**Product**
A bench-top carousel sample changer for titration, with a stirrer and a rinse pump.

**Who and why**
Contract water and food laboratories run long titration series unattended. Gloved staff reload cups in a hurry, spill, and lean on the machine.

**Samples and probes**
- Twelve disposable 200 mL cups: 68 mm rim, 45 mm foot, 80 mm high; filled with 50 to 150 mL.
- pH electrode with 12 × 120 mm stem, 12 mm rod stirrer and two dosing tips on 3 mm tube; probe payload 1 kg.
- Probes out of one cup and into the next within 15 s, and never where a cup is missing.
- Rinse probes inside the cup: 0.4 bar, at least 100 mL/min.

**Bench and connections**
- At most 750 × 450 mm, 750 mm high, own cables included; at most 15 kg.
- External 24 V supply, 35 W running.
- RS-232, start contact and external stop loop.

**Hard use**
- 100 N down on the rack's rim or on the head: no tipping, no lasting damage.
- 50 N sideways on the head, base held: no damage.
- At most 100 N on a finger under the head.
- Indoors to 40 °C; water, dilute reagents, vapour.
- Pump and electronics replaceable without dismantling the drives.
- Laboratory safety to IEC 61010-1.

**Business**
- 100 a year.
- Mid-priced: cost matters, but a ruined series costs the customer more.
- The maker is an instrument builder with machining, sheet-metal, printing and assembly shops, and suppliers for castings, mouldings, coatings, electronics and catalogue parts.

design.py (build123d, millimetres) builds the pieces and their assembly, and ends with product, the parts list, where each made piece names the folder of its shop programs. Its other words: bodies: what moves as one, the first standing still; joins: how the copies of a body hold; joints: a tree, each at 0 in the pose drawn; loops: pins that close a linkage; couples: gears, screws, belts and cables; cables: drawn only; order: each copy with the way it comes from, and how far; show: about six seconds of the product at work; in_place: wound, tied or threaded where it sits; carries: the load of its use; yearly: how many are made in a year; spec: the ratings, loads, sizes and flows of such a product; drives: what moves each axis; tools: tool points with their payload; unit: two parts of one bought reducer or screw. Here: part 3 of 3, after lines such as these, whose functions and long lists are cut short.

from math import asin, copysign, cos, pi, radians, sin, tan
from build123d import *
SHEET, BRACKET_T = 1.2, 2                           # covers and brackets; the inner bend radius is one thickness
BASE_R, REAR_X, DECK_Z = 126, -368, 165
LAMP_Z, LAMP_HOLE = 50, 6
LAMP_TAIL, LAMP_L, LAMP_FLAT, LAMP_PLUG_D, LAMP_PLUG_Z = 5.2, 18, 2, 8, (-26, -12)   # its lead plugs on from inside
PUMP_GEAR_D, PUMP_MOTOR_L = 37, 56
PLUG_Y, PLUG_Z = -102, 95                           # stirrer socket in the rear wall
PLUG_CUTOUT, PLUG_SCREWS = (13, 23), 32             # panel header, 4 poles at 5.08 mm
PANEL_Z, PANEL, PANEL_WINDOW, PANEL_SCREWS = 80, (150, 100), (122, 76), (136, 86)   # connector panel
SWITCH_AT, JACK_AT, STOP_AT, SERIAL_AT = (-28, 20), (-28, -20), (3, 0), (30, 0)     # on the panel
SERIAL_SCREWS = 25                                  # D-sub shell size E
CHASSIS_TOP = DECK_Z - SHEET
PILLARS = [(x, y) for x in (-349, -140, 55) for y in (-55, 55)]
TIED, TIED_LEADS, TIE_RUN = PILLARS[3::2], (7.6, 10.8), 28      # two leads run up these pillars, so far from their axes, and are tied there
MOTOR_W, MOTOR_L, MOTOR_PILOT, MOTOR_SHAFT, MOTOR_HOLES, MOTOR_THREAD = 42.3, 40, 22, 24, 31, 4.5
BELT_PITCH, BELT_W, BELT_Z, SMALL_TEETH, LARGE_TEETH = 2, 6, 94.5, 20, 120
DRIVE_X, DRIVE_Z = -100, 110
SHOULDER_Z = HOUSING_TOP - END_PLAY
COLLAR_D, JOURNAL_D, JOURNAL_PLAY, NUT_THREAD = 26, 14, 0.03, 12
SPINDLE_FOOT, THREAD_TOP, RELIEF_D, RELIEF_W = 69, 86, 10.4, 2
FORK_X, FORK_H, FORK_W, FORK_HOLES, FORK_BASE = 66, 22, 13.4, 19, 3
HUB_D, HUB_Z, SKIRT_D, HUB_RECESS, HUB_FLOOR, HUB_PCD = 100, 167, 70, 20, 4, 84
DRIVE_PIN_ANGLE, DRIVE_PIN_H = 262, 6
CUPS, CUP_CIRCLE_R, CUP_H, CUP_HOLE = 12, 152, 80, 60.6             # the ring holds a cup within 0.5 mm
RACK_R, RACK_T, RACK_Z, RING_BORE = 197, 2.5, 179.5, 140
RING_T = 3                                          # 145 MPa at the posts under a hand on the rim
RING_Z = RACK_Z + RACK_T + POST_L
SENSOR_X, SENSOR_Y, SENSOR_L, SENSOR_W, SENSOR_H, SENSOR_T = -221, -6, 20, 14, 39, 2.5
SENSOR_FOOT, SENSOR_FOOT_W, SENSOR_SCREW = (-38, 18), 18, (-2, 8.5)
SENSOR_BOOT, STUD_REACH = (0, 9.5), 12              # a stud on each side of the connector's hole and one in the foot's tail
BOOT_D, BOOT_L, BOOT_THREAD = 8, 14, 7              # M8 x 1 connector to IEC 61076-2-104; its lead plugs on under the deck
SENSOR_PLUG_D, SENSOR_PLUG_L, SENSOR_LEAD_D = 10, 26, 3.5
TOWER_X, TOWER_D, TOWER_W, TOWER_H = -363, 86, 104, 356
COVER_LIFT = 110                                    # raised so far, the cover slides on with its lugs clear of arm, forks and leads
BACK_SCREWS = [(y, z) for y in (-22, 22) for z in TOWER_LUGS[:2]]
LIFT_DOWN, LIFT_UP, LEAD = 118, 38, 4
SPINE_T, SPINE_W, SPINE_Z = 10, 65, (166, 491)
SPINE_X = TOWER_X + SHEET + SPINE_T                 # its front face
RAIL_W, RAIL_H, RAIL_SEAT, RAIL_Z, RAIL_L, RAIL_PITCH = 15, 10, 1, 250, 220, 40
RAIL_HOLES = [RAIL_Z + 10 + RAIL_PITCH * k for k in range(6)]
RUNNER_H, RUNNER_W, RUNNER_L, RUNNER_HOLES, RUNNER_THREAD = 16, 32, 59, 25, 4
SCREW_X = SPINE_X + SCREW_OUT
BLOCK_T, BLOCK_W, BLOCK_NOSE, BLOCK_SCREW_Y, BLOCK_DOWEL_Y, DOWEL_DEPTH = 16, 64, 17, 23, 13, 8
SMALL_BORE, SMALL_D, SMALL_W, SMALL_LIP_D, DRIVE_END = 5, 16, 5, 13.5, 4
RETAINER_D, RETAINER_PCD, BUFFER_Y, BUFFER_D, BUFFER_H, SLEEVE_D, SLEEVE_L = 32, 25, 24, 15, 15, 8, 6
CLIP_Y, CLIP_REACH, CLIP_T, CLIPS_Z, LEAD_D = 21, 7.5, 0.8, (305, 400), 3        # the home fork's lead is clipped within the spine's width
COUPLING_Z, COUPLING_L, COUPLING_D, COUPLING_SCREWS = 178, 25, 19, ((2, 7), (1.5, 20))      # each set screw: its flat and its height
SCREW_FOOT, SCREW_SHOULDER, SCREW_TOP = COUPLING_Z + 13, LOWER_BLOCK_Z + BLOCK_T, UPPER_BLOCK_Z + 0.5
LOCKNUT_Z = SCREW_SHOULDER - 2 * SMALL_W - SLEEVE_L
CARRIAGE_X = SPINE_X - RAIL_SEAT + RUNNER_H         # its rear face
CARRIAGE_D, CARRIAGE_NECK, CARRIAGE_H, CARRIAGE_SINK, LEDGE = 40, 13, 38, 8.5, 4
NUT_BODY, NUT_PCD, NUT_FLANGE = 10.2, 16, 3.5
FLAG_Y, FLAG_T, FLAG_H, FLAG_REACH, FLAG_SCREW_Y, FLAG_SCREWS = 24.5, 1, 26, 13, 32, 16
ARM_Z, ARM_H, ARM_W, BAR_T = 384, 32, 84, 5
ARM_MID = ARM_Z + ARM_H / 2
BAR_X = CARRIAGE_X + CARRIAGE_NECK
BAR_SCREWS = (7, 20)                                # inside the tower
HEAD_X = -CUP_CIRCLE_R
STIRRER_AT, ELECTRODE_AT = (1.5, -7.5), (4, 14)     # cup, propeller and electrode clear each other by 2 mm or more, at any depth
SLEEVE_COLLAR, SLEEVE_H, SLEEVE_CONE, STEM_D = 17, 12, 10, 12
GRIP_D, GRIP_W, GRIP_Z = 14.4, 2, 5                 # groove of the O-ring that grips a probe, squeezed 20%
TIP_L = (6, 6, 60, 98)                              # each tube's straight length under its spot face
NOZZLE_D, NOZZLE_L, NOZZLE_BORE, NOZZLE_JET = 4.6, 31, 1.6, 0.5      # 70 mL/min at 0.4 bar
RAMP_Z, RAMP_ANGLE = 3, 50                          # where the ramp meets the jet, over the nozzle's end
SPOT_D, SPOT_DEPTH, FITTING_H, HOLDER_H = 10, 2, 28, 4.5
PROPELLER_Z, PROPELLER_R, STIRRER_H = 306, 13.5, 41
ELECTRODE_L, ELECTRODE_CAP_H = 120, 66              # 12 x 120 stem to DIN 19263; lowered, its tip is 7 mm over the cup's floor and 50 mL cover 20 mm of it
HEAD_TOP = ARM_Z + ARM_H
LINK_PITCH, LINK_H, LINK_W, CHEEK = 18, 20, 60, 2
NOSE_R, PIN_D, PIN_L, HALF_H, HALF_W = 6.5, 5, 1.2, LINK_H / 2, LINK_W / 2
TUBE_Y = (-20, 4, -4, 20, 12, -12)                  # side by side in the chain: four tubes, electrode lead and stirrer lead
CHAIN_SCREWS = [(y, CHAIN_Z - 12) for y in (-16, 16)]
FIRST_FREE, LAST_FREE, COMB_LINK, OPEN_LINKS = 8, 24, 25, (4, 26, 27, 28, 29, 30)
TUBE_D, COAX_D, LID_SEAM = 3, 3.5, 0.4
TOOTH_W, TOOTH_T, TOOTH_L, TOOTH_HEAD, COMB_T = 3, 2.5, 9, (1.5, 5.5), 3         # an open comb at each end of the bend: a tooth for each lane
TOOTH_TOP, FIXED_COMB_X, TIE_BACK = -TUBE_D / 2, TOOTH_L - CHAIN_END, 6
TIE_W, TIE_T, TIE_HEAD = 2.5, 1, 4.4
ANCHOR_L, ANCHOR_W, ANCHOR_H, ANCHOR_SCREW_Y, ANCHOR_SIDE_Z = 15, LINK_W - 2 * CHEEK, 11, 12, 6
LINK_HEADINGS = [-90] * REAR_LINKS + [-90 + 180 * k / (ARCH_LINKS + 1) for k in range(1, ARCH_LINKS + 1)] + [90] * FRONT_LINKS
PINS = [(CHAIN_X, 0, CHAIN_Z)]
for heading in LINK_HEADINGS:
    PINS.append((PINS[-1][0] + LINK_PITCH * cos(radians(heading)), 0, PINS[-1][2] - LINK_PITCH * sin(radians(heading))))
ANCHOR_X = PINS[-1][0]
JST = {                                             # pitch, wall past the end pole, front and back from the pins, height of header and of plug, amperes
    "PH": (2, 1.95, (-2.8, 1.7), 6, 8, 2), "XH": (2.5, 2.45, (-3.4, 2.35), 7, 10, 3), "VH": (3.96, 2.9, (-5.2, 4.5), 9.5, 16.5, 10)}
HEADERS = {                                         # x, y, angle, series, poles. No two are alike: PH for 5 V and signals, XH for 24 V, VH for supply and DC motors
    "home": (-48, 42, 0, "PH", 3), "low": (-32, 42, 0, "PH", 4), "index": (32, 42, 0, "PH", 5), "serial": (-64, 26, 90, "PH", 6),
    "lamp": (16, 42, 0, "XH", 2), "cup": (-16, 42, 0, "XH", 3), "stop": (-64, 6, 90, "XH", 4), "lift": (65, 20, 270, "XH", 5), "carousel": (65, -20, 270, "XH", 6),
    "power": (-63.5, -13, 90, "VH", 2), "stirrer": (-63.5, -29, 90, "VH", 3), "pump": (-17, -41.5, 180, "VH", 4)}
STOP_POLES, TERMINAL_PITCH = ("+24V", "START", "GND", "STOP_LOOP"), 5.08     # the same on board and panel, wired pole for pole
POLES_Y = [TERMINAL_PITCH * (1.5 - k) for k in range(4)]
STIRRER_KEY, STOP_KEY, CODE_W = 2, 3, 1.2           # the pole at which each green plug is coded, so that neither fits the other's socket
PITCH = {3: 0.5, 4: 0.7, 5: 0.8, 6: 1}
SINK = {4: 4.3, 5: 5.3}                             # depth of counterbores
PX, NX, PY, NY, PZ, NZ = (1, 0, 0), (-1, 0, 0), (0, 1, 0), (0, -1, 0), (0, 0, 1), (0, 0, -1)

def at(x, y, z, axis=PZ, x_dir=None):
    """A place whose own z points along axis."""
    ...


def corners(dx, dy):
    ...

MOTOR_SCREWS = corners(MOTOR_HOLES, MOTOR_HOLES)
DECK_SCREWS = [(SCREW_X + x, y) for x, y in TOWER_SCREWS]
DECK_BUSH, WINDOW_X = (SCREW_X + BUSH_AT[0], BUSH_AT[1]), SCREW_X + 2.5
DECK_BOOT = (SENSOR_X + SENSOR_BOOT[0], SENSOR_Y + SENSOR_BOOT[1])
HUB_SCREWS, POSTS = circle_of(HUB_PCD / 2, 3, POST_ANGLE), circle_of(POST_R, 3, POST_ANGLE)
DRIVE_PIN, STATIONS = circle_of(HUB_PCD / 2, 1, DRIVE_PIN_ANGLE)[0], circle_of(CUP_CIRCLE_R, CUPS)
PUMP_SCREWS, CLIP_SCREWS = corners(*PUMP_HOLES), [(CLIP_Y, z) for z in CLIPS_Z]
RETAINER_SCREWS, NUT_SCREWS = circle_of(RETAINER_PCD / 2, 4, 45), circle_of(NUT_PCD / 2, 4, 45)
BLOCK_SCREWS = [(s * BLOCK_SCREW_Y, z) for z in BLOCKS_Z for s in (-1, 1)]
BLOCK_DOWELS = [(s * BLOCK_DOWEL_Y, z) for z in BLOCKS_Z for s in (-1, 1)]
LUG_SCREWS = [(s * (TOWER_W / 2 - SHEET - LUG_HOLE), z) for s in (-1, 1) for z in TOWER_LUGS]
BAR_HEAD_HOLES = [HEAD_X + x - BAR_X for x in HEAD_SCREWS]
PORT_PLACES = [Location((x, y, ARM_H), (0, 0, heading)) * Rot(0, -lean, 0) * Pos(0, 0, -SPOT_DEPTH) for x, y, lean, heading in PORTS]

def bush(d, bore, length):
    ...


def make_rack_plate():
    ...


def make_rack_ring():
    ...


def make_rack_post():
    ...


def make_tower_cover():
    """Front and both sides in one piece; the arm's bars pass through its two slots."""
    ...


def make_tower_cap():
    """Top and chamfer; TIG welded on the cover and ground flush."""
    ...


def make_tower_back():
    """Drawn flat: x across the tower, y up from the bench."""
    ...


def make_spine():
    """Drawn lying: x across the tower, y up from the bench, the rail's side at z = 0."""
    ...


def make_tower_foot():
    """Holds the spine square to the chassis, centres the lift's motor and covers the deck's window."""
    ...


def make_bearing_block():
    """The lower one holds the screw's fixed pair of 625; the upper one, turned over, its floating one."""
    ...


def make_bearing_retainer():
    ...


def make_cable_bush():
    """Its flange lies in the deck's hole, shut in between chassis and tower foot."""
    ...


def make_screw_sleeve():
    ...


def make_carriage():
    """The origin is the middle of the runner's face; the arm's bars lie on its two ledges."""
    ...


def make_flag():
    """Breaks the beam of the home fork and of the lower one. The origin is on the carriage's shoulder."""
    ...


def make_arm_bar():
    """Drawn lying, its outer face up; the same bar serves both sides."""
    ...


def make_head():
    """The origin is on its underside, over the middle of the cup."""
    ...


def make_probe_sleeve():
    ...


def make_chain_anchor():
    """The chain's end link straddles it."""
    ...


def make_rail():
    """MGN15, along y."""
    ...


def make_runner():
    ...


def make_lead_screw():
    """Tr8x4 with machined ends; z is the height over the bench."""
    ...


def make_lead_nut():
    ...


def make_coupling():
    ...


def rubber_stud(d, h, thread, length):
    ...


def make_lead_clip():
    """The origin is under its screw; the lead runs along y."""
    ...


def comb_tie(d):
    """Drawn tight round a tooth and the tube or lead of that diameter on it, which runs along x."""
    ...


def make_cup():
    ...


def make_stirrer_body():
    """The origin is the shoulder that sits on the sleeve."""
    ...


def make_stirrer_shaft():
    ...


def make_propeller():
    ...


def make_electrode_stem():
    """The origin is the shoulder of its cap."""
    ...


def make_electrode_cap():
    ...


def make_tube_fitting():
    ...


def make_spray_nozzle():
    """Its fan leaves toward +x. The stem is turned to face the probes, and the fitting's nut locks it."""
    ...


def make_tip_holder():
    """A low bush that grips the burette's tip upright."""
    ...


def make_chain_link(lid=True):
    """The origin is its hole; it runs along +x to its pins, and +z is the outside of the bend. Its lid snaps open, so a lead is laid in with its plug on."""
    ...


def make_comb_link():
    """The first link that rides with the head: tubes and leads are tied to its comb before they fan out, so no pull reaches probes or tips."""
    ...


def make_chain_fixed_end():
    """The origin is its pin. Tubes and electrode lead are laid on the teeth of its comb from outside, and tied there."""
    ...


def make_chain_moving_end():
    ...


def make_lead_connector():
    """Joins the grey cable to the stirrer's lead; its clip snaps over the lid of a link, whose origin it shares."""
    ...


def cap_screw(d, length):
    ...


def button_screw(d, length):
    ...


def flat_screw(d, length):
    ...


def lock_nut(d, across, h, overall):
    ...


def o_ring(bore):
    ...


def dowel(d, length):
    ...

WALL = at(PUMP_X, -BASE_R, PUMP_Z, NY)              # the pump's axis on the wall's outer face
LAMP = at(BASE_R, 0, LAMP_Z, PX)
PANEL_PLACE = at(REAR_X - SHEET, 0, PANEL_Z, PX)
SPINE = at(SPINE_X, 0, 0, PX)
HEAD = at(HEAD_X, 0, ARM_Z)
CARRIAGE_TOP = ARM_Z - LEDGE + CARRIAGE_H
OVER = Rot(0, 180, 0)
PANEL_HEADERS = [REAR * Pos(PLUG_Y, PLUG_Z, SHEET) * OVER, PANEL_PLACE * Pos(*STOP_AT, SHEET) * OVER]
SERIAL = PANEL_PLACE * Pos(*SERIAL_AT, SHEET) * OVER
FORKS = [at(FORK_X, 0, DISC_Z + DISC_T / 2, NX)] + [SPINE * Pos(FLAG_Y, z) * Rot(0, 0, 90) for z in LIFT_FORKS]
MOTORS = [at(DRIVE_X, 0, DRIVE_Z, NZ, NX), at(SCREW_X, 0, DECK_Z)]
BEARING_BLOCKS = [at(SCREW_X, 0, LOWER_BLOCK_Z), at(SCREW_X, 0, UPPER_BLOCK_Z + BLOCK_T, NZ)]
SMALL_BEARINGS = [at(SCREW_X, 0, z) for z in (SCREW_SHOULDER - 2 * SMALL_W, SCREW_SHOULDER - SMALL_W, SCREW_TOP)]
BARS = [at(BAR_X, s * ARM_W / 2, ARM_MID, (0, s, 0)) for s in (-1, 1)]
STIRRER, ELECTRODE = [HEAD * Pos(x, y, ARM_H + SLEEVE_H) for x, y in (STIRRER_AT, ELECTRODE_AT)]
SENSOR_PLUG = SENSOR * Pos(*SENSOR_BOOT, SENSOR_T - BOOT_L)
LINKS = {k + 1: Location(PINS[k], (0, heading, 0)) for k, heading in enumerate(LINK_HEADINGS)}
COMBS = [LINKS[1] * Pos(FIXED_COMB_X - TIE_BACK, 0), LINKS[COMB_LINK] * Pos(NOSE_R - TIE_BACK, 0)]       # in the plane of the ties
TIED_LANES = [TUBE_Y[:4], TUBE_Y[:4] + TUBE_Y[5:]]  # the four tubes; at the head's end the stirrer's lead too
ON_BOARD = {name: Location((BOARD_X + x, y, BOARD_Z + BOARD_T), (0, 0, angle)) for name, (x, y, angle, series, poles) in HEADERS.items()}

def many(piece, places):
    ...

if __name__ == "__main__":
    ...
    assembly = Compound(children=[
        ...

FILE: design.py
        at(*DRIVE_PIN, RACK_Z + DRIVE_PIN_H, NZ) * dowel(6, 16),  # Drive pin-1
        at(0, 0, RACK_Z + HUB_FLOOR) * bush(18, 5.5, 2),  # Hub washer-1
        at(0, 0, RACK_Z + HUB_FLOOR + 2) * button_screw(5, 10),  # Hub screw-1
        at(0, 0, RACK_Z) * make_rack_plate(),  # Rack plate-1
        *many(button_screw(4, 10), [at(x, y, RACK_Z + RACK_T) for x, y in HUB_SCREWS] + [at(x, y, RACK_Z, NZ) for x, y in POSTS]),  # Rack screw
        *many(make_rack_post(), [at(x, y, RACK_Z + RACK_T) for x, y in POSTS]),  # Rack post
        at(0, 0, RING_Z) * make_rack_ring(),  # Rack ring-1
        *many(cap_screw(4, 10), [at(x, y, RING_Z + RING_T) for x, y in POSTS]),  # Ring screw
        *many(make_cup(), [at(x, y, RACK_Z + RACK_T) for x, y in STATIONS]),  # Cup

        SPINE * make_spine(),  # Spine-1
        at(SCREW_X, 0, DECK_Z) * make_tower_foot(),  # Tower foot-1
        *many(cap_screw(5, 25), [at(x, y, DECK_Z + BLOCK_T) for x, y in DECK_SCREWS]),  # Tower screw
        *many(cap_screw(3, 20), [MOTORS[1] * Pos(x, y, BLOCK_T) for x, y in MOTOR_SCREWS]),  # Lift motor screw
        at(*DECK_BUSH, CHASSIS_TOP) * make_cable_bush(),  # Cable bush-1
        *many(make_lead_clip(), [SPINE * Pos(y, z) for y, z in CLIP_SCREWS]),  # Lead clip
        *many(button_screw(3, 8), [SPINE * Pos(y, z, 2 * CLIP_T) for y, z in CLIP_SCREWS]),  # Clip screw
        *many(dowel(4, 12), [SPINE * Pos(y, z, -7) for y, z in BLOCK_DOWELS]),  # Block dowel
        *many(cap_screw(5, 16), [SPINE * Pos(y, z, SINK[5] - SPINE_T) * OVER for y, z in BLOCK_SCREWS]),  # Block screw
        SPINE * Pos(0, RAIL_Z, -RAIL_SEAT) * make_rail(),  # Rail-1
        *many(cap_screw(3, 12), [SPINE * Pos(0, z, RAIL_H - RAIL_SEAT - 4.5) for z in RAIL_HOLES]),  # Rail screw
        SPINE * Pos(0, ARM_MID, -RAIL_SEAT) * make_runner(),  # Runner-1
        *many(make_bearing_block(), BEARING_BLOCKS),  # Bearing block
        *many(rubber_stud(BUFFER_D, BUFFER_H, 4, 8), [b * Pos(0, BUFFER_Y, BLOCK_T) for b in BEARING_BLOCKS]),  # Buffer
        *many(bush(SMALL_D, 8.6, SMALL_W), SMALL_BEARINGS),  # Screw bearing outer
        *many(bush(8.5, SMALL_BORE, SMALL_W), SMALL_BEARINGS),  # Screw bearing inner
        *many(make_bearing_retainer(), [b * Pos(0, 0, BLOCK_T) for b in BEARING_BLOCKS]),  # Bearing retainer
        *many(cap_screw(3, 8), [b * Pos(x, y, BLOCK_T + BRACKET_T) for b in BEARING_BLOCKS for x, y in RETAINER_SCREWS]),  # Retainer screw
        at(SCREW_X, 0, 0) * make_lead_screw(),  # Lead screw-1
        at(SCREW_X, 0, CARRIAGE_TOP) * make_lead_nut(),  # Lead nut-1
        at(SCREW_X, 0, LOCKNUT_Z) * make_screw_sleeve(),  # Screw sleeve-1
        at(SCREW_X, 0, LOCKNUT_Z, NZ) * lock_nut(SMALL_BORE, 8, 4.7, 6.2),  # Screw locknut-1
        at(SCREW_X, 0, COUPLING_Z) * make_coupling(),  # Coupling-1
        at(CARRIAGE_X, 0, ARM_MID) * make_carriage(),  # Carriage-1
        *many(cap_screw(3, 35), [at(CARRIAGE_X + CARRIAGE_D - CARRIAGE_SINK, y, ARM_MID + z, PX) for y, z in corners(RUNNER_HOLES, RUNNER_HOLES)]),  # Carriage screw
        *many(cap_screw(3, 10), [at(SCREW_X + x, y, CARRIAGE_TOP + NUT_FLANGE) for x, y in NUT_SCREWS]),  # Nut screw
        at(BAR_X, 0, ARM_MID) * make_flag(),  # Flag-1
        *many(button_screw(3, 6), [at(BAR_X - FLAG_T, FLAG_SCREW_Y, ARM_MID + s * FLAG_SCREWS / 2, NX) for s in (-1, 1)]),  # Flag screw
        at(TOWER_X, 0, DECK_Z) * make_tower_cover(),  # Tower cover-1
        at(TOWER_X, 0, DECK_Z) * make_tower_cap(),  # Tower cap-1
        at(TOWER_X, 0, 0, PX) * make_tower_back(),  # Tower back-1
        *many(button_screw(4, 8), [at(TOWER_X, y, z, NX) for y, z in LUG_SCREWS + BACK_SCREWS]),  # Back screw

        *many(make_arm_bar(), BARS),  # Arm bar
        *many(flat_screw(4, 12), [bar * Pos(x, 0) for bar in BARS for x in BAR_SCREWS]),  # Bar screw
        HEAD * make_head(),  # Head-1
        *many(cap_screw(4, 12), [bar * Pos(x, 0) for bar in BARS for x in BAR_HEAD_HOLES]),  # Head screw
        *many(make_probe_sleeve(), [probe * Pos(0, 0, -SLEEVE_H) for probe in (STIRRER, ELECTRODE)]),  # Probe sleeve

        *many(o_ring(STEM_D), [probe * Pos(0, 0, GRIP_Z + GRIP_W / 2 - SLEEVE_H) for probe in (STIRRER, ELECTRODE)]),  # Probe ring
        STIRRER * make_stirrer_body(),  # Stirrer body-1
        STIRRER * make_stirrer_shaft(),  # Stirrer shaft-1
        at(HEAD_X + STIRRER_AT[0], STIRRER_AT[1], PROPELLER_Z) * make_propeller(),  # Propeller-1
        ELECTRODE * make_electrode_stem(),  # Electrode stem-1
        ELECTRODE * make_electrode_cap(),  # Electrode cap-1
        *many(make_spray_nozzle(), [HEAD * port for port in PORT_PLACES[:2]]),  # Spray nozzle
        HEAD * PORT_PLACES[2] * make_tube_fitting(),  # Tube fitting-1
        HEAD * PORT_PLACES[3] * make_tip_holder(),  # Tip holder-1
        at(ANCHOR_X, 0, HEAD_TOP) * make_chain_anchor(),  # Chain anchor-1
        *many(cap_screw(4, 16), [at(ANCHOR_X, s * ANCHOR_SCREW_Y, HEAD_TOP + ANCHOR_H - SINK[4]) for s in (-1, 1)]),  # Anchor screw
        LINKS[1] * make_chain_fixed_end(),  # Chain fixed end-1
        *many(make_chain_link(), [LINKS[k] for k in LINKS if k not in (COMB_LINK, *OPEN_LINKS)]),  # Chain link
        LINKS[COMB_LINK] * make_comb_link(),  # Comb link-1
        *many(make_chain_link(lid=False), [LINKS[k] for k in OPEN_LINKS]),  # Open chain link
        Location(PINS[-1], (0, 90, 0)) * make_chain_moving_end(),  # Chain moving end-1
        *many(button_screw(4, 12), [at(TOWER_X - 2.5, y, z, NX) for y, z in CHAIN_SCREWS]),  # Chain screw
        *many(cap_screw(3, 8), [at(ANCHOR_X, s * HALF_W, HEAD_TOP + ANCHOR_SIDE_Z, (0, s, 0)) for s in (-1, 1)]),  # Chain end screw
        LINKS[2] * make_lead_connector(),  # Lead connector-1
        *many(comb_tie(TUBE_D), [comb * Pos(0, y) for comb, lanes in zip(COMBS, TIED_LANES) for y in lanes]),  # Tube tie
        *many(comb_tie(COAX_D), [comb * Pos(0, TUBE_Y[4]) for comb in COMBS]),  # Electrode lead tie
    ])


def copies(name, first, last=None):
    """The names of copies 1 to first, or first to last."""
    return [f"{name}-{k}" for k in (range(first, last + 1) if last else range(1, first + 1))]


def one(*names):
    return [f"{name}-1" for name in names]


def made(name, material, finish, **more):
    return {name: {"folder": name.lower().replace(" ", "_"), "material": material, "finish": finish, **more}}


def unit(name, finish, material, grams, **more):
    return {"bought": name, "finish": finish, "material": material, "grams": grams, **more}


def thread(d, start, end, male=False, pitch=None):
    return {"male": male, "d": d, "pitch": pitch or PITCH[d], "from": list(start), "to": list(end)}


def pressed(*fits):
    return [[copy, seat, "press"] for name, count, seat in fits for copy in copies(name, count)]


def put(names, way=PZ, travel=30, **more):
    return {"put": [names] if isinstance(names, str) else names, "from": list(way), "travel": travel, **more}


def group(name, *steps):
    return {"group": name, "steps": list(steps)}


def link_name(k):
    kinds = ["Comb link" if n == COMB_LINK else "Open chain link" if n in OPEN_LINKS else "Chain link" for n in range(1, k + 1)]
    return f"{kinds[-1]}-{kinds.count(kinds[-1])}"


def link_body(k):
    return "frame" if k < FIRST_FREE else "lift" if k > LAST_FREE else f"link {k}"


def bends(body, r, *points):
    """A cable's way along straight runs, with each corner rounded by r."""
    p = [Vector(q) for q in points]
    ways = [(b - a).normalized() for a, b in zip(p, p[1:])]
    marks = [(p[0], ways[0])]
    for corner, a, b in zip(p[1:], ways, ways[1:]):
        back = r * tan(radians(a.get_angle(b)) / 2)
        marks += [(corner - a * back, a), (corner + b * back, b)]
    return [[body, list(q), list(way)] for q, way in marks + [(p[-1], ways[-1])]]


def spot(place, x=0, y=0, z=0):
    return tuple((place * Pos(x, y, z)).position)


def cable(d, finish, through):
    return {"d": d, "finish": finish, "through": through}


def to_board(name, d, finish, height, *points, pin=0):
    """A lead that comes down into its plug on the board."""
    series = JST[HEADERS[name][3]]
    x, y, z = spot(ON_BOARD[name], pin * series[0], -0.5, series[4])
    return cable(d, finish, bends("frame", 3.3 * d, *points, (x, y, height), (x, y, z)))


def past_pillars(k, x):
    """From x up the front pillar and down the middle one, clear of belt and disc."""
    (middle, y), (front, _) = TIED
    return [(u, y + TIED_LEADS[k], LAMP_Z + TIE_RUN * up) for u, up in ((x, 0), (front, 0), (front, 1), (middle, 1), (middle, 0), (middle - 35 - 20 * k, 0))]


def in_chain(y, first, last):
    """Along the middle of the links from first to last."""
    return [[link_body(k), list(spot(LINKS[k], LINK_PITCH / 2, y)), list(LINKS[k].x_axis.direction)] for k in range(first, last + 1)]


def on_tooth(k, y, d):
    """Along a tooth of the fixed comb (0) or the moving one (1), through its tie."""
    return [[("frame", "lift")[k], list(spot(COMBS[k], x, y, TOOTH_TOP + d / 2)), list(COMBS[k].x_axis.direction)] for x in (TIE_BACK - TOOTH_L, TIE_W)]


def comb_to_comb(y, d):
    return on_tooth(0, y, d) + in_chain(y, 1, LAST_FREE) + on_tooth(1, y, d)


def tube(k, *fan):
    """Through the chain, out of its open links, and straight on through its port."""
    port = HEAD * PORT_PLACES[k]
    down = list(-port.z_axis.direction)
    return cable(TUBE_D, "white plastic", comb_to_comb(TUBE_Y[k], TUBE_D) + [["lift", list(p), list(way)] for p, way in fan]
                 + [["lift", list(spot(port, z=z)), down] for z in (FITTING_H, -TIP_L[k])])


WHITE, BLUE, BLACK, EPOXY = "#dcdcd8 paint", "#0c8fd6 anodised aluminium", "#26272a anodised aluminium", "#26272a paint"
ALU, SHEET_ALU, STEEL, STAINLESS = "aluminium 6061-T6", "aluminium 5052-H32", "steel DC01", "stainless steel 304"
STEPPER = "NEMA 17 stepper motor 1.8 deg 1.2 A 0.4 N m"
LEAD_SET = "lead screw Tr8x4 with machined ends and acetal flange nut"
GUIDE = "miniature linear guide MGN15H, rail 220"
PUMP = "peristaltic pump with gear motor 24 V 0.4 A, 300 rpm, 140 mL/min, latched cover"
LAMP_UNIT = "snap-in LED indicator 6 mm, 24 V 10 mA, with keyed push-on plug"
STIRRER_UNIT = "rod stirrer with DC motor 12 V 0.25 A, 3000 rpm"
ELECTRODE_UNIT = "combined glass pH electrode, stem 12 x 120"
CHAIN = "cable chain 16 x 50, pitch 18, with snap-open lids, end brackets and tie combs"
TERMINAL = "pluggable terminal block 4 pole 5.08 mm 12 A with panel header and flange nuts"
SCREWS = {
    "ISO4762 M3x6": ("Board screw", "Carousel motor screw"), "ISO4762 M3x8": ("Fork screw", "Retainer screw", "Chain end screw"),
    "ISO4762 M3x10": ("Nut screw", "Pump screw"), "ISO4762 M3x12": ("Rail screw",), "ISO4762 M3x20": ("Lift motor screw",), "ISO4762 M3x35": ("Carriage screw",),
    "ISO4762 M4x8": ("Bracket screw", "Pump plate screw"), "ISO4762 M4x12": ("Head screw",), "ISO4762 M4x14": ("Housing screw",),
    "ISO4762 M4x16": ("Anchor screw",), "ISO4762 M5x16": ("Block screw",), "ISO4762 M5x25": ("Tower screw",),
    "ISO7380 M3x6": ("Panel screw", "Socket screw", "Flag screw"), "ISO7380 M3x8": ("Hatch screw", "Clip screw"), "ISO7380 M3x10": ("Sensor screw",),
    "ISO7380 M4x8": ("Back screw", "Floor screw"), "ISO7380 M4x12": ("Chain screw",), "ISO7380 M5x10": ("Hub screw",), "ISO7380 M5x12": ("Pillar screw",),
    "ISO10642 M3x12": ("Collar screw",), "ISO10642 M4x12": ("Bar screw",), "ISO10642 M4x16": ("Outrigger screw",), "ISO10642 M5x16": ("Chassis screw",), "ISO4026 M4x6": ("Set screw",),
    "ISO10511 M3": ("Sensor nut",), "ISO7040 M5": ("Screw locknut",), "ISO4035 M8x1": ("Supply socket nut",), "ISO10511 M12x1": ("Spindle nut",), "ISO7089 M14": ("Disc washer",),
    "CLINCH M3": ("Panel nut", "Hatch nut", "Fork nut", "Pump nut"), "CLINCH M4": ("Lug nut", "Outrigger nut", "Pump plate nut"), "STANDOFF M3x12": ("Standoff",), "STUD M3x10": ("Sensor stud",),
    "ISO2338 4x10": ("Disc pin",), "ISO2338 4x12": ("Block dowel",), "ISO2338 5x16": ("Tower dowel",), "ISO2338 6x16": ("Drive pin",),
    "BEARING 6004": ("Spindle bearing outer", "Spindle bearing inner"), "BEARING 625": ("Screw bearing outer", "Screw bearing inner"),
    "SWITCH rocker": ("Power switch",), "JACK 5.5x2.1": ("Supply socket",)}
JST_COPIES = [f"{series}{poles}-1" for x, y, angle, series, poles in HEADERS.values()]
CHAIN_COPIES = one("Chain fixed end") + [link_name(k) for k in LINKS] + one("Chain moving end")
TIES = [copies("Tube tie", 4) + ["Electrode lead tie-1"], copies("Tube tie", 5, 9) + ["Electrode lead tie-2"]]       # on each comb
FREE_LINKS = range(FIRST_FREE, LAST_FREE + 1)
LINK_BEND = {k: LINK_HEADINGS[k - 1] - LINK_HEADINGS[k - 2] for k in FREE_LINKS}
JACK_PIN, SWITCH_TAB = spot(PANEL_PLACE, *JACK_AT, 13), spot(PANEL_PLACE, *SWITCH_AT, 17)
INDEX_LEAD, HOME_LEAD, LOW_LEAD = [spot(fork, 0, s * FORK_W / 2, 8) for fork, s in zip(FORKS, (1, -1, -1))]
CLIPPED = (SPINE_X + LEAD_D / 2 + CLIP_T, CLIP_Y + CLIP_REACH)
BRIDGE_Y = [POLES_Y[STOP_POLES.index(net)] for net in ("+24V", "STOP_LOOP")]

product = {
    "name": "Carousel sample changer with lifting arm",
    "yearly": 100,
    "pieces": {
        **made("Base wall", STEEL, WHITE), **made("Rear wall", STEEL, WHITE), **made("Deck", STEEL, WHITE), **made("Lug", STEEL, WHITE),
        **made("Connector panel", SHEET_ALU, WHITE), **made("Tower cover", STEEL, WHITE), **made("Tower cap", STEEL, WHITE), **made("Tower back", SHEET_ALU, WHITE),
        **made("Floor", SHEET_ALU, "aluminium"), **made("Outrigger", ALU, BLACK), **made("Chassis", ALU, "aluminium"), **made("Pillar", ALU, "aluminium"),
        **made("Belt hatch", SHEET_ALU, "aluminium"), **made("Board tray", SHEET_ALU, "aluminium"), **made("Controller board", "FR4", "green plastic"),
        **made("Pump plate", STEEL, "zinc steel"), **made("Sensor bracket", "structural steel S355", "black paint"), **made("Sensor gasket", "foam", "black rubber"),
        **made("Bearing housing", ALU, "aluminium"), **made("Bearing spacer", ALU, "aluminium"), **made("Outer spacer", ALU, "aluminium"),
        **made("Spindle", "stainless steel 303", "stainless steel", threads=[thread(NUT_THREAD, (0, 0, SPINDLE_FOOT), (0, 0, THREAD_TOP), True, 1)]),
        **made("Index disc", STAINLESS, "stainless steel"), **made("Motor bracket", STEEL, "zinc steel"), **made("Fork bracket", STEEL, "zinc steel"),
        **made("Deck collar", "acetal (POM)", "black plastic"), **made("Rack hub", ALU, BLACK),
        **made("Rack plate", ALU, EPOXY), **made("Rack ring", ALU, EPOXY), **made("Rack post", ALU, BLACK),
        **made("Spine", ALU, "aluminium"), **made("Tower foot", ALU, "aluminium"), **made("Bearing block", ALU, "aluminium"),
        **made("Bearing retainer", STEEL, "zinc steel"), **made("Screw sleeve", "stainless steel 303", "stainless steel"),
        **made("Carriage", ALU, "aluminium"), **made("Flag", STAINLESS, "stainless steel"), **made("Cable bush", "acetal (POM)", "black plastic"),
        **made("Arm bar", ALU, BLUE), **made("Head", ALU, BLUE), **made("Probe sleeve", "PTFE", "white plastic"), **made("Chain anchor", ALU, BLACK),
        **{name: {"bought": size, "finish": "stainless steel"} if size.startswith("ISO") else {"bought": size} for size, names in SCREWS.items() for name in names},
        "Rack screw": {"bought": "ISO7380 M4x10", "finish": "blackened steel"},
        "Ring screw": {"bought": "ISO4762 M4x10", "finish": "blackened steel"},
        "Collar ring": {"bought": "ORING 60x1.5", "material": "rubber FKM"},
        "Probe ring": {"bought": "ORING 12x1.5", "material": "rubber FKM"},
        "Jack screw": unit("D-sub jack screw M3 x 5 with 4-40 UNC socket", "zinc steel", "steel", 0.8, threads=[thread(3, (0, 0, 0), (0, 0, -5), True)]),
        "Cable tie": unit("cable tie 2.5 x 100", "black plastic", "PA6", 0.3),
        **{name: unit("cable tie 2.5 x 100, cut short", "black plastic", "PA6", 0.15) for name in ("Tube tie", "Electrode lead tie")},
        "Lead clip": unit("P-clip for 3 mm cable", "black plastic", "PA6", 0.3),
        "Gasket stop": unit("shim ring DIN 988, 3 x 6 x 1", "stainless steel", STAINLESS, 0.2),
        "Hub washer": unit("washer ISO 7094 M5, 5.5 x 18 x 2", "stainless steel", STAINLESS, 4),
        "Key": unit("parallel key DIN 6885 A 5 x 5 x 10", "steel", "steel C45", 1.8),
        "Outrigger spacer": unit("spacer 10 x 4.5 x 3", "aluminium", ALU, 0.5),
        "Foot": unit("rubber foot 20 x 5 with M4 stud", "black rubber", "rubber", 3, threads=[thread(4, (0, 0, 0), (0, 0, -8), True)]),
        "Buffer": unit("rubber buffer 15 x 15, 70 Shore A, with M4 stud", "black rubber", "rubber", 5, threads=[thread(4, (0, 0, 0), (0, 0, -8), True)]),
        "Stepper stator": unit(STEPPER, "black paint", "steel", 220, threads=[thread(3, (x, y, 0), (x, y, -MOTOR_THREAD)) for x, y in MOTOR_SCREWS]),
        "Stepper rotor": unit(STEPPER, "steel", "steel", 60),
        "Motor pulley": unit("timing pulley GT2 20 teeth, bore 5", "aluminium", ALU, 6, threads=[thread(4, (8, 0, 8), (2, 0, 8))]),
        "Spindle pulley": unit("timing pulley GT2 120 teeth, bore 14 with keyway and reamed 4 mm dowel hole", "aluminium", ALU, 120),
        "Belt": unit("timing belt GT2 350 x 6", "black rubber", "rubber", 3),
        "Optical fork": unit("optical fork sensor 5 V, 5 mm slot, NPN", "black plastic", "PC", 3),
        "Rail": unit(GUIDE, "steel", "steel", 230),
        "Runner": unit(GUIDE, "steel", "steel", 92, threads=[thread(3, (x, y, RUNNER_H), (x, y, RUNNER_H - RUNNER_THREAD)) for x, y in corners(RUNNER_HOLES, RUNNER_HOLES)]),
        "Lead screw": unit(LEAD_SET, "stainless steel", STAINLESS, 87, threads=[thread(SMALL_BORE, (0, 0, LOCKNUT_Z - 8), (0, 0, LOCKNUT_Z + 2), True)]),
        "Lead nut": unit(LEAD_SET, "black plastic", "acetal (POM)", 3),
        "Coupling": unit("beam coupling 19 x 25, bores 5 and 4", "aluminium", ALU, 16, threads=[thread(4, (COUPLING_D / 2, 0, z), (flat, 0, z)) for flat, z in COUPLING_SCREWS]),
        "Cup": unit("disposable beaker 200 mL", "clear", "PS", 14),
        "Stirrer body": unit(STIRRER_UNIT, "#1479c4 plastic", "PP", 22),
        "Stirrer shaft": unit(STIRRER_UNIT, "black plastic", "PP", 12),
        "Propeller": unit("push-on stirring propeller 27 mm for a 4 mm shaft with flat", "black plastic", "PP", 1),
        "Electrode stem": unit(ELECTRODE_UNIT, "clear", "glass", 20),
        "Electrode cap": unit(ELECTRODE_UNIT, "white plastic", "PP", 6),
        "Tube fitting": unit("tube fitting M6 for 3 mm tube", "white plastic", "PTFE", 3, threads=[thread(6, (0, 0, 0), (0, 0, -8), True)]),
        "Spray nozzle": unit("rinsing spray nozzle M6 for 3 mm tube, side fan 110 deg, 70 mL/min at 0.4 bar", "white plastic", "PTFE", 4, threads=[thread(6, (0, 0, 0), (0, 0, -8), True)]),
        "Tip holder": unit("burette tip holder M6 for 3 mm tube, low head", "white plastic", "PTFE", 1, threads=[thread(6, (0, 0, 0), (0, 0, -8), True)]),
        "Cup sensor": unit("diffuse photoelectric sensor 24 V 20 mA, NPN, with M8 connector", "black plastic", "PBT-GF30", 20,
                           threads=[thread(3, (SENSOR_SCREW[0], 0, SENSOR_SCREW[1]), (SENSOR_SCREW[0], 8, SENSOR_SCREW[1])),
                                    thread(BOOT_D, (*SENSOR_BOOT, SENSOR_T - BOOT_L + BOOT_THREAD + 1), (*SENSOR_BOOT, SENSOR_T - BOOT_L), True, 1)]),
        "Sensor plug": unit("M8 cable socket 3 pole 3 A, keyed, moulded on its lead", "black plastic", "TPU", 5, threads=[thread(BOOT_D, (0, 0, BOOT_THREAD), (0, 0, 0), pitch=1)]),
        "Pump motor": unit(PUMP, "#2d3a4c plastic", "PA6-GF30", 340),
        "Pump cover": unit(PUMP, "#14599c clear plastic", "PC", 55),
        "Pump rotor": unit(PUMP, "#1f9a4a plastic", "acetal (POM)", 28),
        "Pump tube": unit(PUMP, "white plastic", "silicone", 7),
        "Wall cap": unit("snap-in hole plug 16 mm", "#b4b6bb plastic", "PA6", 1),
        "Power lamp": unit(LAMP_UNIT, "dark grey plastic", "PC", 2),
        "Lamp plug": unit(LAMP_UNIT, "black plastic", "PA6", 1),
        **{f"{name} {part}": unit(f"{TERMINAL}, coded at pole {key}", "#2f7a3a plastic", "PA6", 7, **more) for name, key in (("Terminal", STIRRER_KEY), ("Stop", STOP_KEY))
           for part, more in (("header", {"threads": [thread(3, (0, s * PLUG_SCREWS / 2, 0), (0, s * PLUG_SCREWS / 2, -4)) for s in (-1, 1)]}), ("plug", {}))},
        "Serial socket": unit("D-sub socket 9 pole, RS-232", "zinc steel", "steel", 7, threads=[thread(3, (0, s * SERIAL_SCREWS / 2, 0), (0, s * SERIAL_SCREWS / 2, -3)) for s in (-1, 1)]),
        **{f"{part} {series}{poles}": unit(f"JST {series} connector {poles} pole {JST[series][5]} A, shrouded header and plug", "white plastic", "PA6", 1.5 if series == "VH" else 0.4)
           for x, y, angle, series, poles in HEADERS.values() for part in ("Header", "Plug")},
        "Chain fixed end": unit(CHAIN, "#1b1c1b plastic", "PA6-GF30", 16),
        "Chain link": unit(CHAIN, "#1b1c1b plastic", "PA6-GF30", 7),
        "Comb link": unit(CHAIN, "#1b1c1b plastic", "PA6-GF30", 7),
        "Open chain link": unit(CHAIN, "#1b1c1b plastic", "PA6-GF30", 5),
        "Chain moving end": unit(CHAIN, "#1b1c1b plastic", "PA6-GF30", 4),
        "Lead connector": unit("in-line cable connector 2 pole 3 A with clip", "#a39f8b plastic", "PA6", 8),
    },
    "bodies": {
        "frame": one("Floor"),
        "carousel": one("Spindle", "Bearing spacer", "Spindle pulley", "Spindle nut", "Index disc", "Disc pin", "Disc washer", "Rack hub", "Drive pin", "Hub washer", "Hub screw", "Rack plate", "Rack ring")
        + copies("Spindle bearing inner", 2) + copies("Key", 2) + copies("Rack screw", 6) + copies("Rack post", 3) + copies("Ring screw", 3) + copies("Cup", CUPS),
        "carousel rotor": one("Stepper rotor", "Motor pulley", "Set screw"),
        "lift": one("Runner", "Carriage", "Lead nut", "Flag", "Head", "Stirrer body", "Electrode stem", "Electrode cap", "Tube fitting", "Tip holder", "Chain anchor", "Chain moving end")
        + copies("Carriage screw", 4) + copies("Nut screw", 4) + copies("Flag screw", 2) + copies("Arm bar", 2) + copies("Bar screw", 4) + copies("Head screw", 4)
        + copies("Probe sleeve", 2) + copies("Probe ring", 2) + copies("Spray nozzle", 2) + copies("Anchor screw", 2) + copies("Chain end screw", 2)
        + [link_name(k) for k in LINKS if k > LAST_FREE] + TIES[1],
        "lift rotor": one("Lead screw", "Screw sleeve", "Screw locknut", "Coupling") + ["Stepper rotor-2"] + copies("Set screw", 2, 3) + copies("Screw bearing inner", 3),
        "stirrer": one("Stirrer shaft", "Propeller"),
        "pump": one("Pump rotor"),
        **{link_body(k): [link_name(k)] for k in FREE_LINKS},
    },
    # Set screws and the screws of hub, posts, nut and carriage also take a medium threadlocker, and the tower's foot a bead of sealant; neither is listed
    "joins": [
        # TIG seams, ground flush
        ["Base wall-1", "Deck-1", "weld"], ["Base wall-1", "Rear wall-1", "weld"], ["Rear wall-1", "Deck-1", "weld"], ["Tower cover-1", "Tower cap-1", "weld"],
        # spot welds
        *[[lug, wall, "weld"] for lug, wall in zip(copies("Lug", 14), ["Base wall-1"] * 6 + ["Rear wall-1"] * 2 + ["Tower cover-1"] * 6)],
        *[[nut, lug, "press"] for nut, lug in zip(copies("Lug nut", 14), copies("Lug", 14))],
        *pressed(("Panel nut", 4, "Rear wall-1"), ("Pump plate nut", 4, "Pump plate-1"), ("Pump nut", 4, "Pump plate-1"), ("Standoff", 6, "Board tray-1"), ("Outrigger nut", 4, "Floor-1"),
                 ("Hatch nut", 8, "Floor-1"), ("Fork nut", 2, "Fork bracket-1"), ("Sensor stud", 3, "Sensor bracket-1")),
        # dowels, bearings and the propeller on its flat
        *pressed(("Tower dowel", 2, "Chassis-1"), ("Block dowel", 6, "Spine-1"), ("Drive pin", 1, "Rack hub-1"), ("Disc pin", 1, "Spindle pulley-1"),
                 ("Screw bearing inner", 3, "Lead screw-1"), ("Propeller", 1, "Stirrer shaft-1")),
        ["Spindle bearing inner-2", "Spindle-1", "press"],
        *pressed(("Probe sleeve", 2, "Head-1"), ("Stirrer body", 1, "Probe ring-1"), ("Electrode stem", 1, "Probe ring-2")),
        *[[ring, sleeve, "press"] for ring, sleeve in zip(copies("Probe ring", 2), copies("Probe sleeve", 2))],
        *[[tie, f"Pillar-{PILLARS.index(place) + 1}", "tie"] for tie, place in zip(copies("Cable tie", 2), TIED)],
        *[[tie, comb, "tie"] for ties, comb in zip(TIES, one("Chain fixed end", "Comb link")) for tie in ties],
        *[[cap, "Base wall-1", "snap"] for cap in copies("Wall cap", 2) + one("Power lamp")],
        ["Power switch-1", "Connector panel-1", "snap"], ["Lead connector-1", link_name(2), "snap"],
        *[[a, b, "snap"] for k, (a, b) in enumerate(zip(CHAIN_COPIES, CHAIN_COPIES[1:]), 1) if not FIRST_FREE <= k <= LAST_FREE + 1],
        *[[f"Header {n}", "Controller board-1", "solder"] for n in JST_COPIES],
        *[[cup, "Rack plate-1", "rests"] for cup in copies("Cup", CUPS)],
    ],
    # The steps from the home slot's edge to the first station are taught once and stored, so nothing is adjusted inside the base.
    # The controller turns the rack only with the head up, and lowers the head only at a station; the ranges don't say so
    "joints": [
        {"name": "carousel", "type": "hinge", "on": "frame", "moves": "carousel", "at": [0, 0, SHOULDER_Z], "axis": PZ},
        {"name": "carousel rotor", "type": "hinge", "on": "frame", "moves": "carousel rotor", "at": [DRIVE_X, 0, DRIVE_Z], "axis": PZ},
        {"name": "lift", "type": "slide", "on": "frame", "moves": "lift", "at": [CARRIAGE_X, 0, ARM_MID], "axis": PZ, "range": [-LIFT_DOWN, LIFT_UP]},
        {"name": "lift rotor", "type": "hinge", "on": "frame", "moves": "lift rotor", "at": [SCREW_X, 0, SCREW_SHOULDER], "axis": PZ},
        {"name": "stirrer", "type": "hinge", "on": "lift", "moves": "stirrer", "at": spot(STIRRER), "axis": PZ},
        {"name": "pump", "type": "hinge", "on": "frame", "moves": "pump", "at": spot(WALL), "axis": PY},
        *[{"name": f"chain {k}", "type": "hinge", "on": link_body(k - 1), "moves": link_body(k), "at": PINS[k - 1], "axis": PY,
           "range": [-3 - LINK_BEND[k], 24 - LINK_BEND[k]]} for k in FREE_LINKS],
    ],
    "loops": [{"between": [link_body(LAST_FREE), "lift"], "at": PINS[LAST_FREE], "axis": PY}],
    "couples": [
        {"follows": "carousel rotor", "drive": "carousel", "between": ["Motor pulley-1", "Spindle pulley-1"], "belt": "Belt-1", "ratio": LARGE_TEETH / SMALL_TEETH},
        {"follows": "lift rotor", "drive": "lift", "ratio": -360 / LEAD, "between": ["Lead screw-1", "Lead nut-1"], "unit": True},
    ],
    "drives": [
        # It turns at the motor's 1.2 A rms; at rest the driver falls back to 0.64 A by itself, which holds 1.2 N m.
        {"joint": "carousel", "by": ["Stepper stator-1", "Stepper rotor-1"], "rated": 1.4, "peak": 2.2, "speed": 40},
        # These are its ratings upward, at 0.5 A. Downward, resistors on the board hold the driver to 0.2 A, which no program can raise: 47 to 65 N,
        # 87 N at most with arm and payload. Beyond that the motor slips, the lower fork stays clear, and the controller raises the head again.
        # A probe that meets a hand slides up in its O-ring. Without current, the screw's friction and the motor's detent hold the arm.
        {"joint": "lift", "by": ["Stepper stator-2", "Stepper rotor-2"], "rated": 75, "peak": 120, "speed": 25},
        {"joint": "stirrer", "by": ["Stirrer body-1", "Stirrer shaft-1"], "rated": 0.004, "peak": 0.012, "speed": 18000},
        {"joint": "pump", "by": ["Pump motor-1", "Pump rotor-1"], "rated": 0.15, "peak": 0.4, "speed": 1800},
    ],
    "tools": [{"on": "Head-1", "at": [HEAD_X, 0, ARM_Z], "payload_kg": 1}],
    "carries": [{"on": ["Rack plate-1"], "newtons": 24}, {"on": ["Head-1"], "newtons": 10}],
    # Supply rails and what hangs on them. All is extra-low voltage from an external adapter, so the case has no earth.
    #   24 V, 1.2 A, and 2.2 A with all drives at their peak: 60 W adapter, supply socket, rocker switch, then a slow 2.5 A fuse and a reverse diode
    #   on the board; feeds lamp, cup sensor and stop loop
    #   24 V drives, 2.1 A at most: through the stop relay, which drops when the loop opens. Poles 1 and 4 of the panel's plug (STOP_POLES) take
    #   a stop button in place of the red bridge; poles 2 and 3 take the titrator's start contact. The relay closes through 10 ohms, at 2.4 A,
    #   which a MOSFET then bridges. The open loop also shuts off both drivers and both motor switches by a gate, and the controller reads loop
    #   and rail: if the rail stays up in a stop, it reports a stuck contact and starts nothing.
    #     carousel stepper, 1.2 A rms a phase and 0.64 A at rest: TMC2226 of 2 A rms, cooled by the board's copper; four-core lead to the plug "carousel"
    #     lift stepper, 0.5 A up and 0.2 A down, set by resistors: TMC2226; four-core lead to the plug "lift"
    #     pump, 0.4 A, peak 1.1 A: 35 A MOSFET, flywheel diode, and a shunt by which the controller cuts a stuck pump; two wires from the plug "pump"
    #     to push-on tabs, which are reached with the pump drawn out; its hoses are the user's
    #   12 V, 0.25 A, peak 0.75 A: 1 A converter behind the stop relay; stirrer by PWM and a 35 A MOSFET, through the green plug, the grey cable and the chain
    #   5 V, 0.15 A: converter; microcontroller, RS-232 transceiver, and the forks "home", "low" and "index" on three-core leads
    # Each plug fits one header only (HEADERS), beside which the board names it and its voltage.
    # The electrode's lead and two tubes go on to the titrator, the nozzles' tubes to the pump; they are drawn only as far as the chain's fixed comb
    # Each lead to the board is 100 mm longer than drawn, so that the tray can be let down before it is unplugged
    "cables": [
        cable(1.6, "red plastic", bends("frame", 6, (JACK_PIN[0], JACK_AT[0] - 2, JACK_PIN[2]), (-338, JACK_AT[0] - 2, JACK_PIN[2]),
                                        (-338, SWITCH_AT[0] - 3.5, SWITCH_TAB[2]), (SWITCH_TAB[0], SWITCH_AT[0] - 3.5, SWITCH_TAB[2]))),
        to_board("power", 1.6, "red plastic", 80, (SWITCH_TAB[0], SWITCH_AT[0] + 3.5, SWITCH_TAB[2]), (-330, SWITCH_AT[0] + 3.5, SWITCH_TAB[2]), pin=-0.5),
        to_board("power", 1.6, "black plastic", JACK_PIN[2], (JACK_PIN[0], JACK_AT[0] + 2, JACK_PIN[2]), (-346, JACK_AT[0] + 2, JACK_PIN[2]), pin=0.5),
        to_board("stop", 4, "grey rubber", PANEL_Z, spot(PANEL_HEADERS[1], z=-9), spot(PANEL_HEADERS[1], z=-20)),
        cable(1.6, "red plastic", bends("frame", 5, *[spot(PANEL_HEADERS[1], 2, y, z) for y, z in ((BRIDGE_Y[0], 17), (BRIDGE_Y[0], 32), (BRIDGE_Y[1], 32), (BRIDGE_Y[1], 19))])),
        to_board("serial", 3.5, "grey rubber", PANEL_Z, spot(SERIAL, z=-9), spot(SERIAL, z=-20)),
        to_board("stirrer", 3.5, "grey rubber", 70, spot(PANEL_HEADERS[0], z=-9), (-315, PLUG_Y, PLUG_Z), (-315, -60, 70)),
        to_board("lift", 4, "black rubber", 90, spot(MOTORS[1], 27, 0, 4.5 - MOTOR_L), spot(MOTORS[1], 60, 0, 4.5 - MOTOR_L)),
        to_board("carousel", 4, "black rubber", 110, spot(MOTORS[0], 27, 0, 4.5 - MOTOR_L), spot(MOTORS[0], 60, 0, 4.5 - MOTOR_L)),
        *[to_board("pump", 1.6, colour, 60 + 4 * s, spot(WALL, -9.5, 4.3 * s, -PUMP_MOTOR_L - 4), spot(WALL, -9.5, 4.3 * s, -PUMP_MOTOR_L - 18), pin=-1.5 * s)
          for s, colour in ((1, "red plastic"), (-1, "black plastic"))],
        to_board("lamp", LEAD_D, "black rubber", LAMP_Z, spot(LAMP, z=LAMP_PLUG_Z[0]), (88, 0, LAMP_Z), *past_pillars(1, 88)),
        to_board("index", LEAD_D, "black rubber", LAMP_Z, INDEX_LEAD, (*INDEX_LEAD[:2], LAMP_Z), (76, 20, LAMP_Z), *past_pillars(0, 76)),
        to_board("cup", SENSOR_LEAD_D, "black rubber", 70, spot(SENSOR_PLUG), (*DECK_BOOT, 122), (-245, 30, 100)),
        to_board("home", LEAD_D, "black rubber", 80, HOME_LEAD, (HOME_LEAD[0], 42, HOME_LEAD[2]), (HOME_LEAD[0], 42, 432), (*CLIPPED, CLIPS_Z[1] + 12),
                 (*CLIPPED, CLIPS_Z[0] - 7), (CLIPPED[0], 37, 283), (CLIPPED[0], 37, 245),
                 *[(DECK_BUSH[0] - 1.7, DECK_BUSH[1], z) for z in (205, 115)]),
        to_board("low", LEAD_D, "black rubber", 90, LOW_LEAD, (LOW_LEAD[0], 42, LOW_LEAD[2]), (LOW_LEAD[0] + 6, 42, 245),
                 *[(DECK_BUSH[0] + 1.7, DECK_BUSH[1], z) for z in (205, 125)]),
        cable(4.5, "#9fa8ab rubber", [["frame", list(p), list(way)] for p, way in (
            (spot(PANEL_HEADERS[0], 2, 7.6, 17), NX), ((-432, -95, 126), (-0.6, 0.2, 0.75)), ((-464, -75, 205), (-0.08, 0.3, 0.95)),
            ((-452, -45, 297), (0.3, 0.28, 0.9)), ((-413, -22, 383), (0.45, 0.16, 0.88)), (spot(LINKS[2], -6, -16, HALF_H + 7), (0.4, 0, 0.9)))]),
        cable(LEAD_D, "black rubber", [["frame", list(spot(LINKS[2], 22, TUBE_Y[5], HALF_H + 4)), list(PZ)], ["frame", list(spot(LINKS[4], 17, TUBE_Y[5], 7)), [0.55, 0, 0.83]]]
              + in_chain(TUBE_Y[5], 6, LAST_FREE) + on_tooth(1, TUBE_Y[5], LEAD_D)
              + [["lift", [-176, -11, 493], [0.62, 0, -0.78]], ["lift", list(spot(STIRRER, -6, 0, STIRRER_H - 5)), [0.75, 0, -0.66]]]),
        cable(COAX_D, "#8cc4c0 plastic", comb_to_comb(TUBE_Y[4], COAX_D) + [["lift", [-185, 12, 532], [0.8, 0, -0.6]], ["lift", [-160, 13, 516], [0.75, 0, -0.66]],
                                                                          ["lift", list(spot(ELECTRODE, z=ELECTRODE_CAP_H)), list(NZ)]]),
        tube(0, ((-180, -19, 505), (0.22, 0.03, -0.97))),
        tube(1, ((-176, 2, 507), (0.25, -0.08, -0.96))),
        tube(2, ((-185, -4, 532), (0.85, 0, -0.53)), ((-140, -1, 508), (0.75, 0.08, -0.66)), ((-114, 3, 465), (0.25, 0, -0.97))),
        tube(3, ((-185, 20, 531), (0.7, 0, -0.7)), ((-153, 24, 498), (0.55, 0, -0.83)), ((-137, 16, 466), (0.25, -0.4, -0.88))),
    ],
    "order": [
        {"put": ["Floor-1"]}, put(copies("Outrigger nut", 4) + copies("Hatch nut", 8)), put(copies("Pillar", 6)), put(copies("Pillar screw", 6), NZ),
        # only the upper bearing is pressed, by its inner ring and for its own width; the rest slides on by hand, with the spindle on its head
        group("spindle", {"put": ["Spindle-1"]}, put(["Spindle bearing outer-2", "Spindle bearing inner-2"], NZ, 95), put("Bearing spacer-1", NZ, 80), put("Outer spacer-1", NZ, 80),
              put(one("Spindle bearing outer", "Spindle bearing inner"), NZ, 55), put("Bearing housing-1", NZ, 95), put(copies("Key", 2), PX, 10)),
        group("pulley", {"put": ["Spindle pulley-1"]}, put("Disc pin-1", NZ, 15)),
        group("carousel motor", {"put": ["Motor bracket-1"]}, put(one("Stepper stator", "Stepper rotor"), PZ, 80), put(copies("Carousel motor screw", 4), NZ),
              put("Motor pulley-1", NZ), put("Set screw-1", NX, 10)),
        group("index fork", {"put": ["Fork bracket-1"]}, put(copies("Fork nut", 2), PX, 10), put("Optical fork-1", NX), put(copies("Fork screw", 2), NX)),
        group("drive", {"put": ["Chassis-1"]}, put(copies("Tower dowel", 2)), put("@spindle", NZ, 40), put(copies("Housing screw", 4), NZ),
              put("@pulley", NZ, 50), put("@carousel motor", NZ),
              put("Belt-1", NZ, in_place="wound"),      # the closed belt is laid over the flanges with the motor slid in, then tensioned
              put(copies("Bracket screw", 4), NZ), put("Index disc-1", NZ), put("Disc washer-1", NZ), put("Spindle nut-1", NZ), put("@index fork", PX, 50), put(copies("Bracket screw", 5, 6), NZ)),
        put("@drive"), put(copies("Chassis screw", 6)), {"put": copies("Cable tie", 2), "in_place": "tied"},
        *[group(f"lug {k}", {"put": [f"Lug-{k}"]}, put(f"Lug nut-{k}", PZ if k <= 8 else PX, 10)) for k in range(1, 15)],
        group("rear wall", {"put": ["Rear wall-1"]}, put(copies("Panel nut", 4), PX), put(["@lug 7"], PX), put(["@lug 8"], PX)),
        group("pump plate", {"put": ["Pump plate-1"]}, put(copies("Pump plate nut", 4) + copies("Pump nut", 4), PY)),
        group("cup sensor", {"put": ["Sensor bracket-1"]}, put(copies("Sensor stud", 3)), put("Cup sensor-1"), put("Sensor screw-1", NY),
              put("Sensor gasket-1", NZ), put(copies("Gasket stop", 3), NZ)),
        group("shell", {"put": ["Base wall-1"]}, *[put(f"@lug {k}", NZ) for k in range(1, 7)], put("@rear wall", NX), put("Deck-1"),
              put("@pump plate", PY), put(copies("Pump plate screw", 4), NY),
              put(copies("Wall cap", 2), NY), put("Power lamp-1", PX), put("@cup sensor"), put(copies("Sensor nut", 3), NZ),
              {"put": ["Terminal header-1"], "path": [[20, 0, 0], [0, 55, 0], [0, 0, -120]]}, put(copies("Socket screw", 2), NX)),
        put("@shell", PZ, 190), put(copies("Floor screw", 8), NZ), put("Collar ring-1"), put("Deck collar-1"), put(copies("Collar screw", 3)), put("Cable bush-1"),
        put(one("Pump motor", "Pump rotor", "Pump tube"), NY, 70), put(copies("Pump screw", 4), NY), put("Pump cover-1", NY),
        put("Sensor plug-1", NZ, 165), {"put": ["Lamp plug-1"], "path": [[-35, 0, 0], [0, 0, -55]]},
        group("carriage", {"put": ["Carriage-1"]}, put("Flag-1", NX), put(copies("Flag screw", 2), NX)),
        group("fixed bearing", {"put": ["Bearing block-1"]}, put(one("Screw bearing outer", "Screw bearing inner")), put(["Screw bearing outer-2", "Screw bearing inner-2"]),
              put("Bearing retainer-1"), put(copies("Retainer screw", 4)), put("Buffer-1")),
        group("floating bearing", {"put": ["Bearing block-2"]}, put(["Screw bearing outer-3", "Screw bearing inner-3"], NZ),
              put("Bearing retainer-2", NZ), put(copies("Retainer screw", 5, 8), NZ), put("Buffer-2", NZ)),
        group("screw", {"put": one("Lead screw", "Lead nut")}, put("@carriage", NZ, 240), put(copies("Nut screw", 4)), put("@fixed bearing", NZ, 80),
              put("Screw sleeve-1", NZ, 50), put("Screw locknut-1", NZ, 45), put("Coupling-1", NZ, 20), put("@floating bearing")),

        group("lift motor", {"put": ["Tower foot-1"]}, put(["Stepper stator-2", "Stepper rotor-2"], NZ), put(copies("Lift motor screw", 4))),
        group("lift", {"put": ["Spine-1"]}, put("Rail-1", PX), put(copies("Rail screw", 6), PX), put("Runner-1", PZ, 125), put(copies("Block dowel", 6), PX),
              put(copies("Optical fork", 2, 3), PX), put(copies("Fork screw", 3, 6), PX), put(copies("Lead clip", 2), PX), put(copies("Clip screw", 2), PX),
              put("@screw", PX, 40), put(copies("Block screw", 3, 6), NX), put(copies("Carriage screw", 4), PX, 45),
              # the coupling is slid up the screw's end while the motor's shaft passes under it
              put("@lift motor", PX, 60, aside={"Coupling-1": [0, 0, 13]}), put(copies("Block screw", 2), NX), put(copies("Set screw", 2, 3), PX)),
        put("@lift", PZ, 60), put(copies("Tower screw", 4)),
        group("panel", {"put": ["Connector panel-1"]}, put("Power switch-1", NX), put("Supply socket-1", NX), put("Supply socket nut-1", PX),
              put(one("Stop header", "Serial socket"), PX), put(copies("Socket screw", 3, 4) + copies("Jack screw", 2), NX)),
        put("@panel", NX), put(copies("Panel screw", 4), NX), put(one("Terminal plug", "Stop plug"), NX),
        group("board", {"put": ["Controller board-1"]}, put([f"Header {n}" for n in JST_COPIES])),
        group("tray", {"put": ["Board tray-1"]}, put(copies("Standoff", 6), NZ), put("@board"), put(copies("Board screw", 6)), put([f"Plug {n}" for n in JST_COPIES])),
        put("@tray", NZ, 40), put("Belt hatch-1", NZ), put(copies("Hatch screw", 8), NZ),
        *[group(f"outrigger {k}", {"put": [f"Outrigger-{k}"]}, put(copies("Foot", 2 * k - 1, 2 * k), NZ)) for k in (1, 2)],
        put(copies("Outrigger spacer", 4), NZ), put("@outrigger 1", NZ), put("@outrigger 2", NZ), put(copies("Outrigger screw", 4), NZ),
        put("Arm bar-1", NY), put(copies("Bar screw", 2), NY), put("Arm bar-2", PY), put(copies("Bar screw", 3, 4), PY),
        group("cover", {"put": ["Tower cover-1"]}, *[put(f"@lug {k}", NX) for k in range(9, 15)], put("Tower cap-1")),
        {"put": ["@cover"], "path": [[0, 0, COVER_LIFT], [220, 0, 0]]}, put("Tower back-1", NX), put(copies("Back screw", 10), NX),
        put("Head-1", PX, 60), put(copies("Head screw", 2), NY), put(copies("Head screw", 3, 4), PY), put("Chain anchor-1"), put(copies("Anchor screw", 2)),
        *[put(name, port.z_axis.direction, 45) for name, port in zip(copies("Spray nozzle", 2) + one("Tube fitting", "Tip holder"), PORT_PLACES)],
        group("chain", *[{"put": [link], "in_place": "opened"} for link in CHAIN_COPIES]), put("@chain", PZ, 140), put(copies("Chain screw", 2), NX),
        put("Chain end screw-1", NY), put("Chain end screw-2", PY), put("Lead connector-1", NX),
        group("hub", {"put": ["Rack hub-1"]}, put("Drive pin-1")), put("@hub"), put("Hub washer-1"), put("Hub screw-1"),
        group("rack", {"put": ["Rack plate-1"]}, put(copies("Rack post", 3)), put(copies("Rack screw", 4, 6), NZ), put("Rack ring-1"), put(copies("Ring screw", 3))),
        put("@rack", PZ, 20), put(copies("Rack screw", 3)), put(copies("Cup", CUPS), PZ, 50),
        *[group(f"sleeve {k}", {"put": [f"Probe sleeve-{k}"]}, put(f"Probe ring-{k}", PZ, 10)) for k in (1, 2)], put("@sleeve 1"), put("@sleeve 2"),
        put(one("Stirrer body", "Stirrer shaft"), PZ, 125), put("Propeller-1", NZ, 12), put(one("Electrode stem", "Electrode cap"), PZ, 125),
        # tubes and leads are laid into the opened chain and tied; to change the electrode, its two ties are cut
        *[{"put": ties, "in_place": "tied"} for ties in TIES],
    ],
    "show": [
        {"move": {"carousel": 30}, "seconds": 0.8},
        {"move": {"lift": -LIFT_DOWN}, "seconds": 1.6},
        {"move": {"stirrer": 1440, "pump": 720}, "seconds": 1.4, "steady": True},
        {"move": {"lift": 0}, "seconds": 1.4},
        {"move": {"carousel": 90}, "seconds": 1.2},
    ],
    "spec": {"grams": 13700, "volts": 24, "watts": 35, "loads": [
        # a hand that leans on the rack's rim or on the head, or pushes the head aside; chassis and pillars carry these, not the shell.
        {"on": "Rack ring-1", "newtons": 100, "way": NZ, "at": [RACK_R - 5, 0, RING_Z + RING_T]},
        {"on": "Head-1", "newtons": 100, "way": NZ, "at": [HEAD_X, 0, HEAD_TOP]},
        {"on": "Head-1", "newtons": 50, "way": PY, "at": [HEAD_X, -ARM_W / 2, ARM_MID]}],
        # rinsing water, from each nozzle's tube to its jet
        "flows": [{"of": "water", "bar": 0.4, "bore": NOZZLE_JET, "in": list(spot(HEAD * port, z=FITTING_H - 1)), "out": list(spot(HEAD * port, z=RAMP_Z - NOZZLE_L + 1))}
                  for port in PORT_PLACES[:2]]},
}
